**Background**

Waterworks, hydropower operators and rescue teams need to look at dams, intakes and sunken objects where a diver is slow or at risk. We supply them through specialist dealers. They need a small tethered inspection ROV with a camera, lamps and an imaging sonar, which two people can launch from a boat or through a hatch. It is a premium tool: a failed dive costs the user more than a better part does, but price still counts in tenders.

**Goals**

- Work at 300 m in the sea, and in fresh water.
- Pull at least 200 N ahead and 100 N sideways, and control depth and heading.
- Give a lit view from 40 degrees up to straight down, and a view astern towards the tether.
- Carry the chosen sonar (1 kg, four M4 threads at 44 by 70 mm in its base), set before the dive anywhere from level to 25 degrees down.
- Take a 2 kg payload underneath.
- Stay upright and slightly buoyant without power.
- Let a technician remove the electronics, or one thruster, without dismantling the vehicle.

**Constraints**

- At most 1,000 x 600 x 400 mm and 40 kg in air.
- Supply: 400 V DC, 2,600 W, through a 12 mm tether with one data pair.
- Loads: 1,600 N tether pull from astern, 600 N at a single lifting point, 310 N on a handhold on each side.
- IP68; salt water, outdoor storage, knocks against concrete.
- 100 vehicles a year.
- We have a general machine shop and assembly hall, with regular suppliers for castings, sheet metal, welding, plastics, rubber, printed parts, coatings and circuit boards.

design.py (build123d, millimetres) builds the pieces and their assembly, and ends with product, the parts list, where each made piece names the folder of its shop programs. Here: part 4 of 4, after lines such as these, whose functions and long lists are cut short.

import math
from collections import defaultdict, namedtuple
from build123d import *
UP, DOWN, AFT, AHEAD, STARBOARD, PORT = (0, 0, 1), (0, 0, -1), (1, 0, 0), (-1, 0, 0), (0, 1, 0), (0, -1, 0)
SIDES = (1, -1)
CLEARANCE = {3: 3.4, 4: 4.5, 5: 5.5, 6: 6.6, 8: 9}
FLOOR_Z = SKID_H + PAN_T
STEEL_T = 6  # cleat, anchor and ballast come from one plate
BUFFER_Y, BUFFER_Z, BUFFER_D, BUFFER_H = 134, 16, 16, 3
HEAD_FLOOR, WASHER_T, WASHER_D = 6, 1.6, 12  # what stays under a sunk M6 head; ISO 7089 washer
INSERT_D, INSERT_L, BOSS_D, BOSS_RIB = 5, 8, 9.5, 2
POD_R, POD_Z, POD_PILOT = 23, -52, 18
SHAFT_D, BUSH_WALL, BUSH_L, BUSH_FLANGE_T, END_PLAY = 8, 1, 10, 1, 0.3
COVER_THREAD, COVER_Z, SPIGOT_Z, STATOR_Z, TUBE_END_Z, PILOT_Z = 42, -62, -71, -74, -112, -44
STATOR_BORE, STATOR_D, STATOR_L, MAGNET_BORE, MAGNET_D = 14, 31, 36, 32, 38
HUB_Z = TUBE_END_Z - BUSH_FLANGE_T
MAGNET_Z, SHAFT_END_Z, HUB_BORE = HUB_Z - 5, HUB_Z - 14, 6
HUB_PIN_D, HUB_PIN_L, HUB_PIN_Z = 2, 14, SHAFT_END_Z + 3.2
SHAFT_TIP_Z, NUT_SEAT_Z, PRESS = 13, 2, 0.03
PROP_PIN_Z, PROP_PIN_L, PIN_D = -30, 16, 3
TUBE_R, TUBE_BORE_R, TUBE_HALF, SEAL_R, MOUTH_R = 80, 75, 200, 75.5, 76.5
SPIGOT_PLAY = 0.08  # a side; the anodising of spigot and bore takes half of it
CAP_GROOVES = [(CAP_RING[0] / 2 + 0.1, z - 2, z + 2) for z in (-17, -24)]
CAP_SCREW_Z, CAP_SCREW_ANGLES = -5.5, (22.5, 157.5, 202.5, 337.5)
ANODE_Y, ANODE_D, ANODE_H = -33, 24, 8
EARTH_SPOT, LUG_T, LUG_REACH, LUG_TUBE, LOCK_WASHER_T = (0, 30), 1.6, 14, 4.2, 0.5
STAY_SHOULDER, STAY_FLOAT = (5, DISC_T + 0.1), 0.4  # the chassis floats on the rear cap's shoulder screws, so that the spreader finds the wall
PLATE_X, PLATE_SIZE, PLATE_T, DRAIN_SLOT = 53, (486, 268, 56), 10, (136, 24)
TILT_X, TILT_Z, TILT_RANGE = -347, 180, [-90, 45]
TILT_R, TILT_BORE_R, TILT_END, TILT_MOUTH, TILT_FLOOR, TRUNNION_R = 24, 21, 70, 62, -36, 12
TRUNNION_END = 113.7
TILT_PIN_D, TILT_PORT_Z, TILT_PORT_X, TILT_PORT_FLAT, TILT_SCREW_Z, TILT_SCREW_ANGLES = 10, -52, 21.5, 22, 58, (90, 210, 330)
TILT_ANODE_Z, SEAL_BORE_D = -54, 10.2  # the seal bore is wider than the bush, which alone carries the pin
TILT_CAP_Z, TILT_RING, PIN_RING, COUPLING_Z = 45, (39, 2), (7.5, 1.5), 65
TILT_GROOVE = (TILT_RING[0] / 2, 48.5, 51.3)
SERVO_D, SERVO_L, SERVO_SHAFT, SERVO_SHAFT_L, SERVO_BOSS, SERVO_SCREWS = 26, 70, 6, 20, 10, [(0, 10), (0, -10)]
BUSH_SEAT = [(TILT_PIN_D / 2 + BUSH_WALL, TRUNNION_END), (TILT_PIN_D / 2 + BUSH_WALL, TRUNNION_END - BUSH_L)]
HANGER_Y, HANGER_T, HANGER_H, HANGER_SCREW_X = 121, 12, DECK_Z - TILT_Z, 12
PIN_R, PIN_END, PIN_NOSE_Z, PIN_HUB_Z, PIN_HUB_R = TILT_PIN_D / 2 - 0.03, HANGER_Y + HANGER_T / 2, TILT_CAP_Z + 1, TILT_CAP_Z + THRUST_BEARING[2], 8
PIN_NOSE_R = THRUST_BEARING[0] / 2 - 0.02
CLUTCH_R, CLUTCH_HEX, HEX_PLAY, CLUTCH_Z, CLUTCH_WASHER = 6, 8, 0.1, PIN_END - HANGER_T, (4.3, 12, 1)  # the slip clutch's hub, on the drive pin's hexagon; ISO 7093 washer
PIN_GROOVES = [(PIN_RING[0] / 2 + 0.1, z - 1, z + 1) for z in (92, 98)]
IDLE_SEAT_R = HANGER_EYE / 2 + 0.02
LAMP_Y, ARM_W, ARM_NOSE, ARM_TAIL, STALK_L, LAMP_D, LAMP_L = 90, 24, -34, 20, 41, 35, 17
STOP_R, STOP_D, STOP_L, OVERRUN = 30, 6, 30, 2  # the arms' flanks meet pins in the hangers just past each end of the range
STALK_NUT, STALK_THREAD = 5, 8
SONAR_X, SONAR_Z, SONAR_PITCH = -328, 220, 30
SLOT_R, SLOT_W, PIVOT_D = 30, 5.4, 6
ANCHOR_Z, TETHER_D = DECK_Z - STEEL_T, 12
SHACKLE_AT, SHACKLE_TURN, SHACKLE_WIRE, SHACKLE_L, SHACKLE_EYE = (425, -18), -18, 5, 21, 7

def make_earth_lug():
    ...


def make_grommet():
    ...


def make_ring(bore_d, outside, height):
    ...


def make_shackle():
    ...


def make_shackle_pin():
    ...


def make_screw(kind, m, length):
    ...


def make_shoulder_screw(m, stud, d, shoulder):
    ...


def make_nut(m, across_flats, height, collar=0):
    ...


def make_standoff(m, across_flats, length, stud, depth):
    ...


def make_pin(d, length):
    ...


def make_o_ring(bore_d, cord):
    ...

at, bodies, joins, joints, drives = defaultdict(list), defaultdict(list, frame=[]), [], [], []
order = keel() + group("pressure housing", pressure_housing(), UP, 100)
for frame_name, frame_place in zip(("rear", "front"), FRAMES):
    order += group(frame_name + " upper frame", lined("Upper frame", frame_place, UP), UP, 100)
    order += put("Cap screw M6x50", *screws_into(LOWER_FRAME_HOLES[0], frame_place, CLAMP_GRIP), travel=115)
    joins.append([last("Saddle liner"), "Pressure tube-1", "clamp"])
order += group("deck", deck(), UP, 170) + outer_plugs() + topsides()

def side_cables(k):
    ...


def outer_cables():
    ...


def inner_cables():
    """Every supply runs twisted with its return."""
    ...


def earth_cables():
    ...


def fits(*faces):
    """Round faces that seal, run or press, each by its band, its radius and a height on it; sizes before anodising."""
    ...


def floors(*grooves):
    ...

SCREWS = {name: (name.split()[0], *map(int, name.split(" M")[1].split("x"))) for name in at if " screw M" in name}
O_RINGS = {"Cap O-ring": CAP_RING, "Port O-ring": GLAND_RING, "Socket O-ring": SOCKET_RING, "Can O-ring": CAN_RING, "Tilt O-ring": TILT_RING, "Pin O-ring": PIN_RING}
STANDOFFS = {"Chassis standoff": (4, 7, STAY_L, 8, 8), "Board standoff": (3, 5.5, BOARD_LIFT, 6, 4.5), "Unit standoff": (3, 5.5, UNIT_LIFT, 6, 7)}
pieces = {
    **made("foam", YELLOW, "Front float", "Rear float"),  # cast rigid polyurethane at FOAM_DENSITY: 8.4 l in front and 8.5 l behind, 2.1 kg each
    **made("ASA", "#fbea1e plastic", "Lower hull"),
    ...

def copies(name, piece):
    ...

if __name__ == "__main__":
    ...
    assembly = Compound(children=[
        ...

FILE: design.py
        *copies("Anode", make_ring(CLEARANCE[4], ANODE_D, ANODE_H)),  # Anode
        *copies("Shackle", make_shackle()),  # Shackle
        *copies("Shackle pin", make_shackle_pin()),  # Shackle pin
        *copies("Pivot screw", make_shoulder_screw(5, 9.5, PIVOT_D, 10)),  # Pivot screw
        *copies("Chassis screw", make_shoulder_screw(4, 7, *STAY_SHOULDER)),  # Chassis screw
        *copies("Wide washer", make_ring(6.4, 18, WASHER_T)),  # Wide washer
        *copies("Earth lug", make_earth_lug()),  # Earth lug
        *copies("Lock washer", make_ring(4.3, 8, LOCK_WASHER_T)),  # Lock washer
        *copies("Grommet", make_grommet()),  # Grommet
        *copies("Chassis standoff", make_standoff(*STANDOFFS["Chassis standoff"])),  # Chassis standoff
        *copies("Board standoff", make_standoff(*STANDOFFS["Board standoff"])),  # Board standoff
        *copies("Unit standoff", make_standoff(*STANDOFFS["Unit standoff"])),  # Unit standoff
        *copies("Bow buffer", make_pin(BUFFER_D, -BUFFER_H)),  # Bow buffer
        *copies("Insert", make_ring(4, INSERT_D, -INSERT_L)),  # Insert
        *copies("Stop pin", make_pin(STOP_D, STOP_L)),  # Stop pin
        *copies("Hub pin", make_pin(HUB_PIN_D, HUB_PIN_L)),  # Hub pin
        *copies("Propeller pin", make_pin(PIN_D, PROP_PIN_L)),  # Propeller pin
        *copies("Lock nut", make_nut(6, 10, 5.2, 1.8)),  # Lock nut
        *copies("Stalk nut", make_nut(10, 16, STALK_NUT)),  # Stalk nut
        *copies("Clamp washer", make_ring(5.3, 10, 1)),  # Clamp washer
        *copies("Strap washer", make_ring(6.4, WASHER_D, WASHER_T)),  # Strap washer
        *copies("Button screw M4x10", make_screw(*SCREWS["Button screw M4x10"])),  # Button screw M4x10
        *copies("Button screw M6x25", make_screw(*SCREWS["Button screw M6x25"])),  # Button screw M6x25
        *copies("Button screw M6x20", make_screw(*SCREWS["Button screw M6x20"])),  # Button screw M6x20
        *copies("Button screw M6x40", make_screw(*SCREWS["Button screw M6x40"])),  # Button screw M6x40
        *copies("Cap screw M4x16", make_screw(*SCREWS["Cap screw M4x16"])),  # Cap screw M4x16
        *copies("Cap screw M3x16", make_screw(*SCREWS["Cap screw M3x16"])),  # Cap screw M3x16
        *copies("Cap screw M4x12", make_screw(*SCREWS["Cap screw M4x12"])),  # Cap screw M4x12
        *copies("Button screw M3x5", make_screw(*SCREWS["Button screw M3x5"])),  # Button screw M3x5
        *copies("Cap screw M6x50", make_screw(*SCREWS["Cap screw M6x50"])),  # Cap screw M6x50
        *copies("Cap screw M8x20", make_screw(*SCREWS["Cap screw M8x20"])),  # Cap screw M8x20
        *copies("Sunk screw M4x12", make_screw(*SCREWS["Sunk screw M4x12"])),  # Sunk screw M4x12
        *copies("Sunk screw M6x12", make_screw(*SCREWS["Sunk screw M6x12"])),  # Sunk screw M6x12
        *copies("Cap screw M5x16", make_screw(*SCREWS["Cap screw M5x16"])),  # Cap screw M5x16
        *copies("Sunk screw M3x8", make_screw(*SCREWS["Sunk screw M3x8"])),  # Sunk screw M3x8
        *copies("Set screw M4x4", make_screw(*SCREWS["Set screw M4x4"])),  # Set screw M4x4
        *copies("Cap screw M3x10", make_screw(*SCREWS["Cap screw M3x10"])),  # Cap screw M3x10
        *copies("Button screw M3x8", make_screw(*SCREWS["Button screw M3x8"])),  # Button screw M3x8
        *copies("Set screw M4x8", make_screw(*SCREWS["Set screw M4x8"])),  # Set screw M4x8
        *copies("Button screw M6x12", make_screw(*SCREWS["Button screw M6x12"])),  # Button screw M6x12
        *copies("Set screw M6x8", make_screw(*SCREWS["Set screw M6x8"])),  # Set screw M6x8
        *copies("Cap screw M6x16", make_screw(*SCREWS["Cap screw M6x16"])),  # Cap screw M6x16
        *copies("Cap O-ring", make_o_ring(*O_RINGS["Cap O-ring"])),  # Cap O-ring
        *copies("Port O-ring", make_o_ring(*O_RINGS["Port O-ring"])),  # Port O-ring
        *copies("Socket O-ring", make_o_ring(*O_RINGS["Socket O-ring"])),  # Socket O-ring
        *copies("Can O-ring", make_o_ring(*O_RINGS["Can O-ring"])),  # Can O-ring
        *copies("Tilt O-ring", make_o_ring(*O_RINGS["Tilt O-ring"])),  # Tilt O-ring
        *copies("Pin O-ring", make_o_ring(*O_RINGS["Pin O-ring"])),  # Pin O-ring
    ])

    product = {
        "name": "Tethered underwater inspection ROV",
        "yearly": 100,
        "pieces": pieces,
        "bodies": bodies,
        "joins": joins,
        "joints": [
            *joints,
            {"name": "camera tilt", "type": "hinge", "on": "frame", "moves": "camera head", "at": [TILT_X, 0, TILT_Z], "axis": STARBOARD, "range": TILT_RANGE},
            {"name": "sonar pitch", "type": "hinge", "on": "frame", "moves": "sonar", "at": [SONAR_X, 0, SONAR_Z], "axis": STARBOARD, "range": [-SONAR_PITCH, 0], "holds_by": ["Clamp washer-1", "Sonar cradle-1"]},
            {"name": "shackle", "type": "hinge", "on": "frame", "moves": "shackle", "at": [*SHACKLE_AT, ANCHOR_Z + STEEL_T / 2], "axis": UP, "slack": True},
        ],
        "stops": [{"joint": "sonar pitch", "at": end, "between": ["Sonar cradle-1", "Cap screw M5x16-1"]} for end in (-SONAR_PITCH, 0)],
        "drives": [*drives, {"joint": "camera tilt", "by": ["Tilt motor shaft-1", "Tilt motor-1"], "rated": 1.5, "peak": 2, "speed": 60}],  # the driver's limit; the gearbox bears 4.5
        "tools": [{"on": "Bottom plate-1", "at": [0, 0, FLOOR_Z - PLATE_T], "payload_kg": 2}],  # in air; its weight in water comes off the ballast amidships
        "tolerances": {
            "Pressure tube": fits(*(("H8", r, k * (TUBE_HALF + z)) for r, z in ((SEAL_R, -20), (MOUTH_R, CAP_SCREW_Z)) for k in SIDES)),
            "End cap": fits(*floors(*CAP_GROOVES), ("h8", SEAL_R - SPIGOT_PLAY, -12), ("h8", MOUTH_R - 0.1, CAP_SCREW_Z)),
            "Tilt housing": fits(("H8", TILT_BORE_R, TILT_CAP_Z), ("H8", TILT_BORE_R + 0.5, TILT_SCREW_Z), ("h8", TRUNNION_R - 0.03, -LAMP_Y), ("H7", BUSH_SEAT[0][0], 5 - TRUNNION_END)),
            "Tilt cap": fits(*floors(TILT_GROOVE), ("H7", SEAL_BORE_D / 2, LAMP_Y), ("H7", BUSH_SEAT[0][0], TRUNNION_END - 5), ("h8", TILT_BORE_R - SPIGOT_PLAY, 53), ("h8", TILT_BORE_R + 0.4, TILT_SCREW_Z),
                             ("h8", TRUNNION_R - 0.03, LAMP_Y)),
            "Tilt drive pin": fits(*floors(*PIN_GROOVES), ("h8", PIN_R, TILT_END), ("h8", PIN_NOSE_R, PIN_HUB_Z - 2), ("H7", SERVO_SHAFT / 2, PIN_HUB_Z - 2)),
            "Tilt idle pin": fits(("h8", PIN_R, TRUNNION_END - 5), ("js7", IDLE_SEAT_R, HANGER_Y)),
            "Clutch hub": fits(("h8", CLUTCH_R, HANGER_Y)),
            "Thruster shaft": fits(("h8", SHAFT_D / 2, STATOR_Z), ("js7", (HUB_BORE + PRESS) / 2, MAGNET_Z)),
            "Rotor hub": fits(("H7", HUB_BORE / 2, MAGNET_Z), ("h8", MAGNET_BORE / 2 - 0.03, HUB_Z - 3)),
            "Motor base": fits(("H7", SHAFT_D / 2 + BUSH_WALL, STATOR_Z), ("h8", STATOR_BORE / 2 - 0.03, STATOR_Z - 10), ("h9", POD_PILOT / 2, PILOT_Z - 4)),
        },
        # Rails
        #   400 V DC, 7 A: surface unit, tether, rear bulkhead socket, two fused bus converters. The stop button on the surface unit opens this rail's contactor, which cuts every drive.
        #   Earth: the tether's earth pin to the rear cap and to the heat spreader, from there to the front cap, and from the rear cap to the frame, each on a screw of its own; the tube through the caps' screws.
        #   48 V, 30 A a side: bus converter, power board, one 15 A fuse to each of three driver boards; 5 A fuse on the port board to the service converter.
        #   12 V, 8 A, set to 12.6 V so that the sonar has 12 at its plug: service converter to the control board and the switch, which feeds modem, sonar and both cameras, each through a 2.5 A limiter.
        #   3.3 V, 0.1 A: regulator on the control board, for its controller, its sensors and the depth sensor.
        # Loads and inputs
        #   Six thruster motors, 8 A, 14 A peak: one driver board each, 6 mm three-core lead; commands by the grey 2 mm leads, whose loss the firmware must take as a stop.
        #   Tilt servo, 0.6 A, with its own driver and encoder: 1.5 A fuse and serial line on the control board, 5 mm lead through the front cap.
        #   Two bow lamps, 1.3 A each, and the stern lamp, 0.8 A: a fast 2 A fuse and a switch each on the control board, 5 mm leads.
        #   Sonar, bow camera, stern camera: network switch, then modem and the tether's data pair. Depth sensor: I2C on the control board.
        # Every outer lead plugs into a cap. All that enters by the front cap reaches the chassis through the blind-mate connector.
        "cables": [*side_cables(1), *side_cables(-1), *outer_cables(), *inner_cables(), *earth_cables()],
        "order": order,
        "show": [
            {"move": {"sonar pitch": -15}, "seconds": 0.6},  # set by hand before the dive
            {"move": {joint["name"]: 1080 for joint in joints if "vertical" in joint["name"]}, "seconds": 1, "steady": True},
            {"light": True, "seconds": 0.3},
            {"move": {**{joint["name"]: 1800 for joint in joints}, "camera tilt": TILT_RANGE[1]}, "seconds": 1.2, "steady": True},
            {"move": {**{joint["name"]: 3600 for joint in joints}, "camera tilt": -70}, "seconds": 2, "steady": True},
            {"move": {**{joint["name"]: 4680 if "port" in joint["name"] else 2520 for joint in joints}, "camera tilt": 0}, "seconds": 1.4, "steady": True},
        ],
        "spec": {
            "grams": 34700,
            "depth_m": 300,
            "volts": 400,
            "watts": 2600,
            "ip": 68,
            "use": "wet, outdoor, salt water",
            "loads": [
                {"on": "Tether anchor-1", "newtons": 1600, "way": AFT, "at": [*SHACKLE_AT, ANCHOR_Z + STEEL_T / 2]},
                {"on": "Lifting cleat-1", "newtons": 600, "way": UP},
                {"on": "Rail-1", "newtons": 310, "way": UP},
            ],
        },
    }
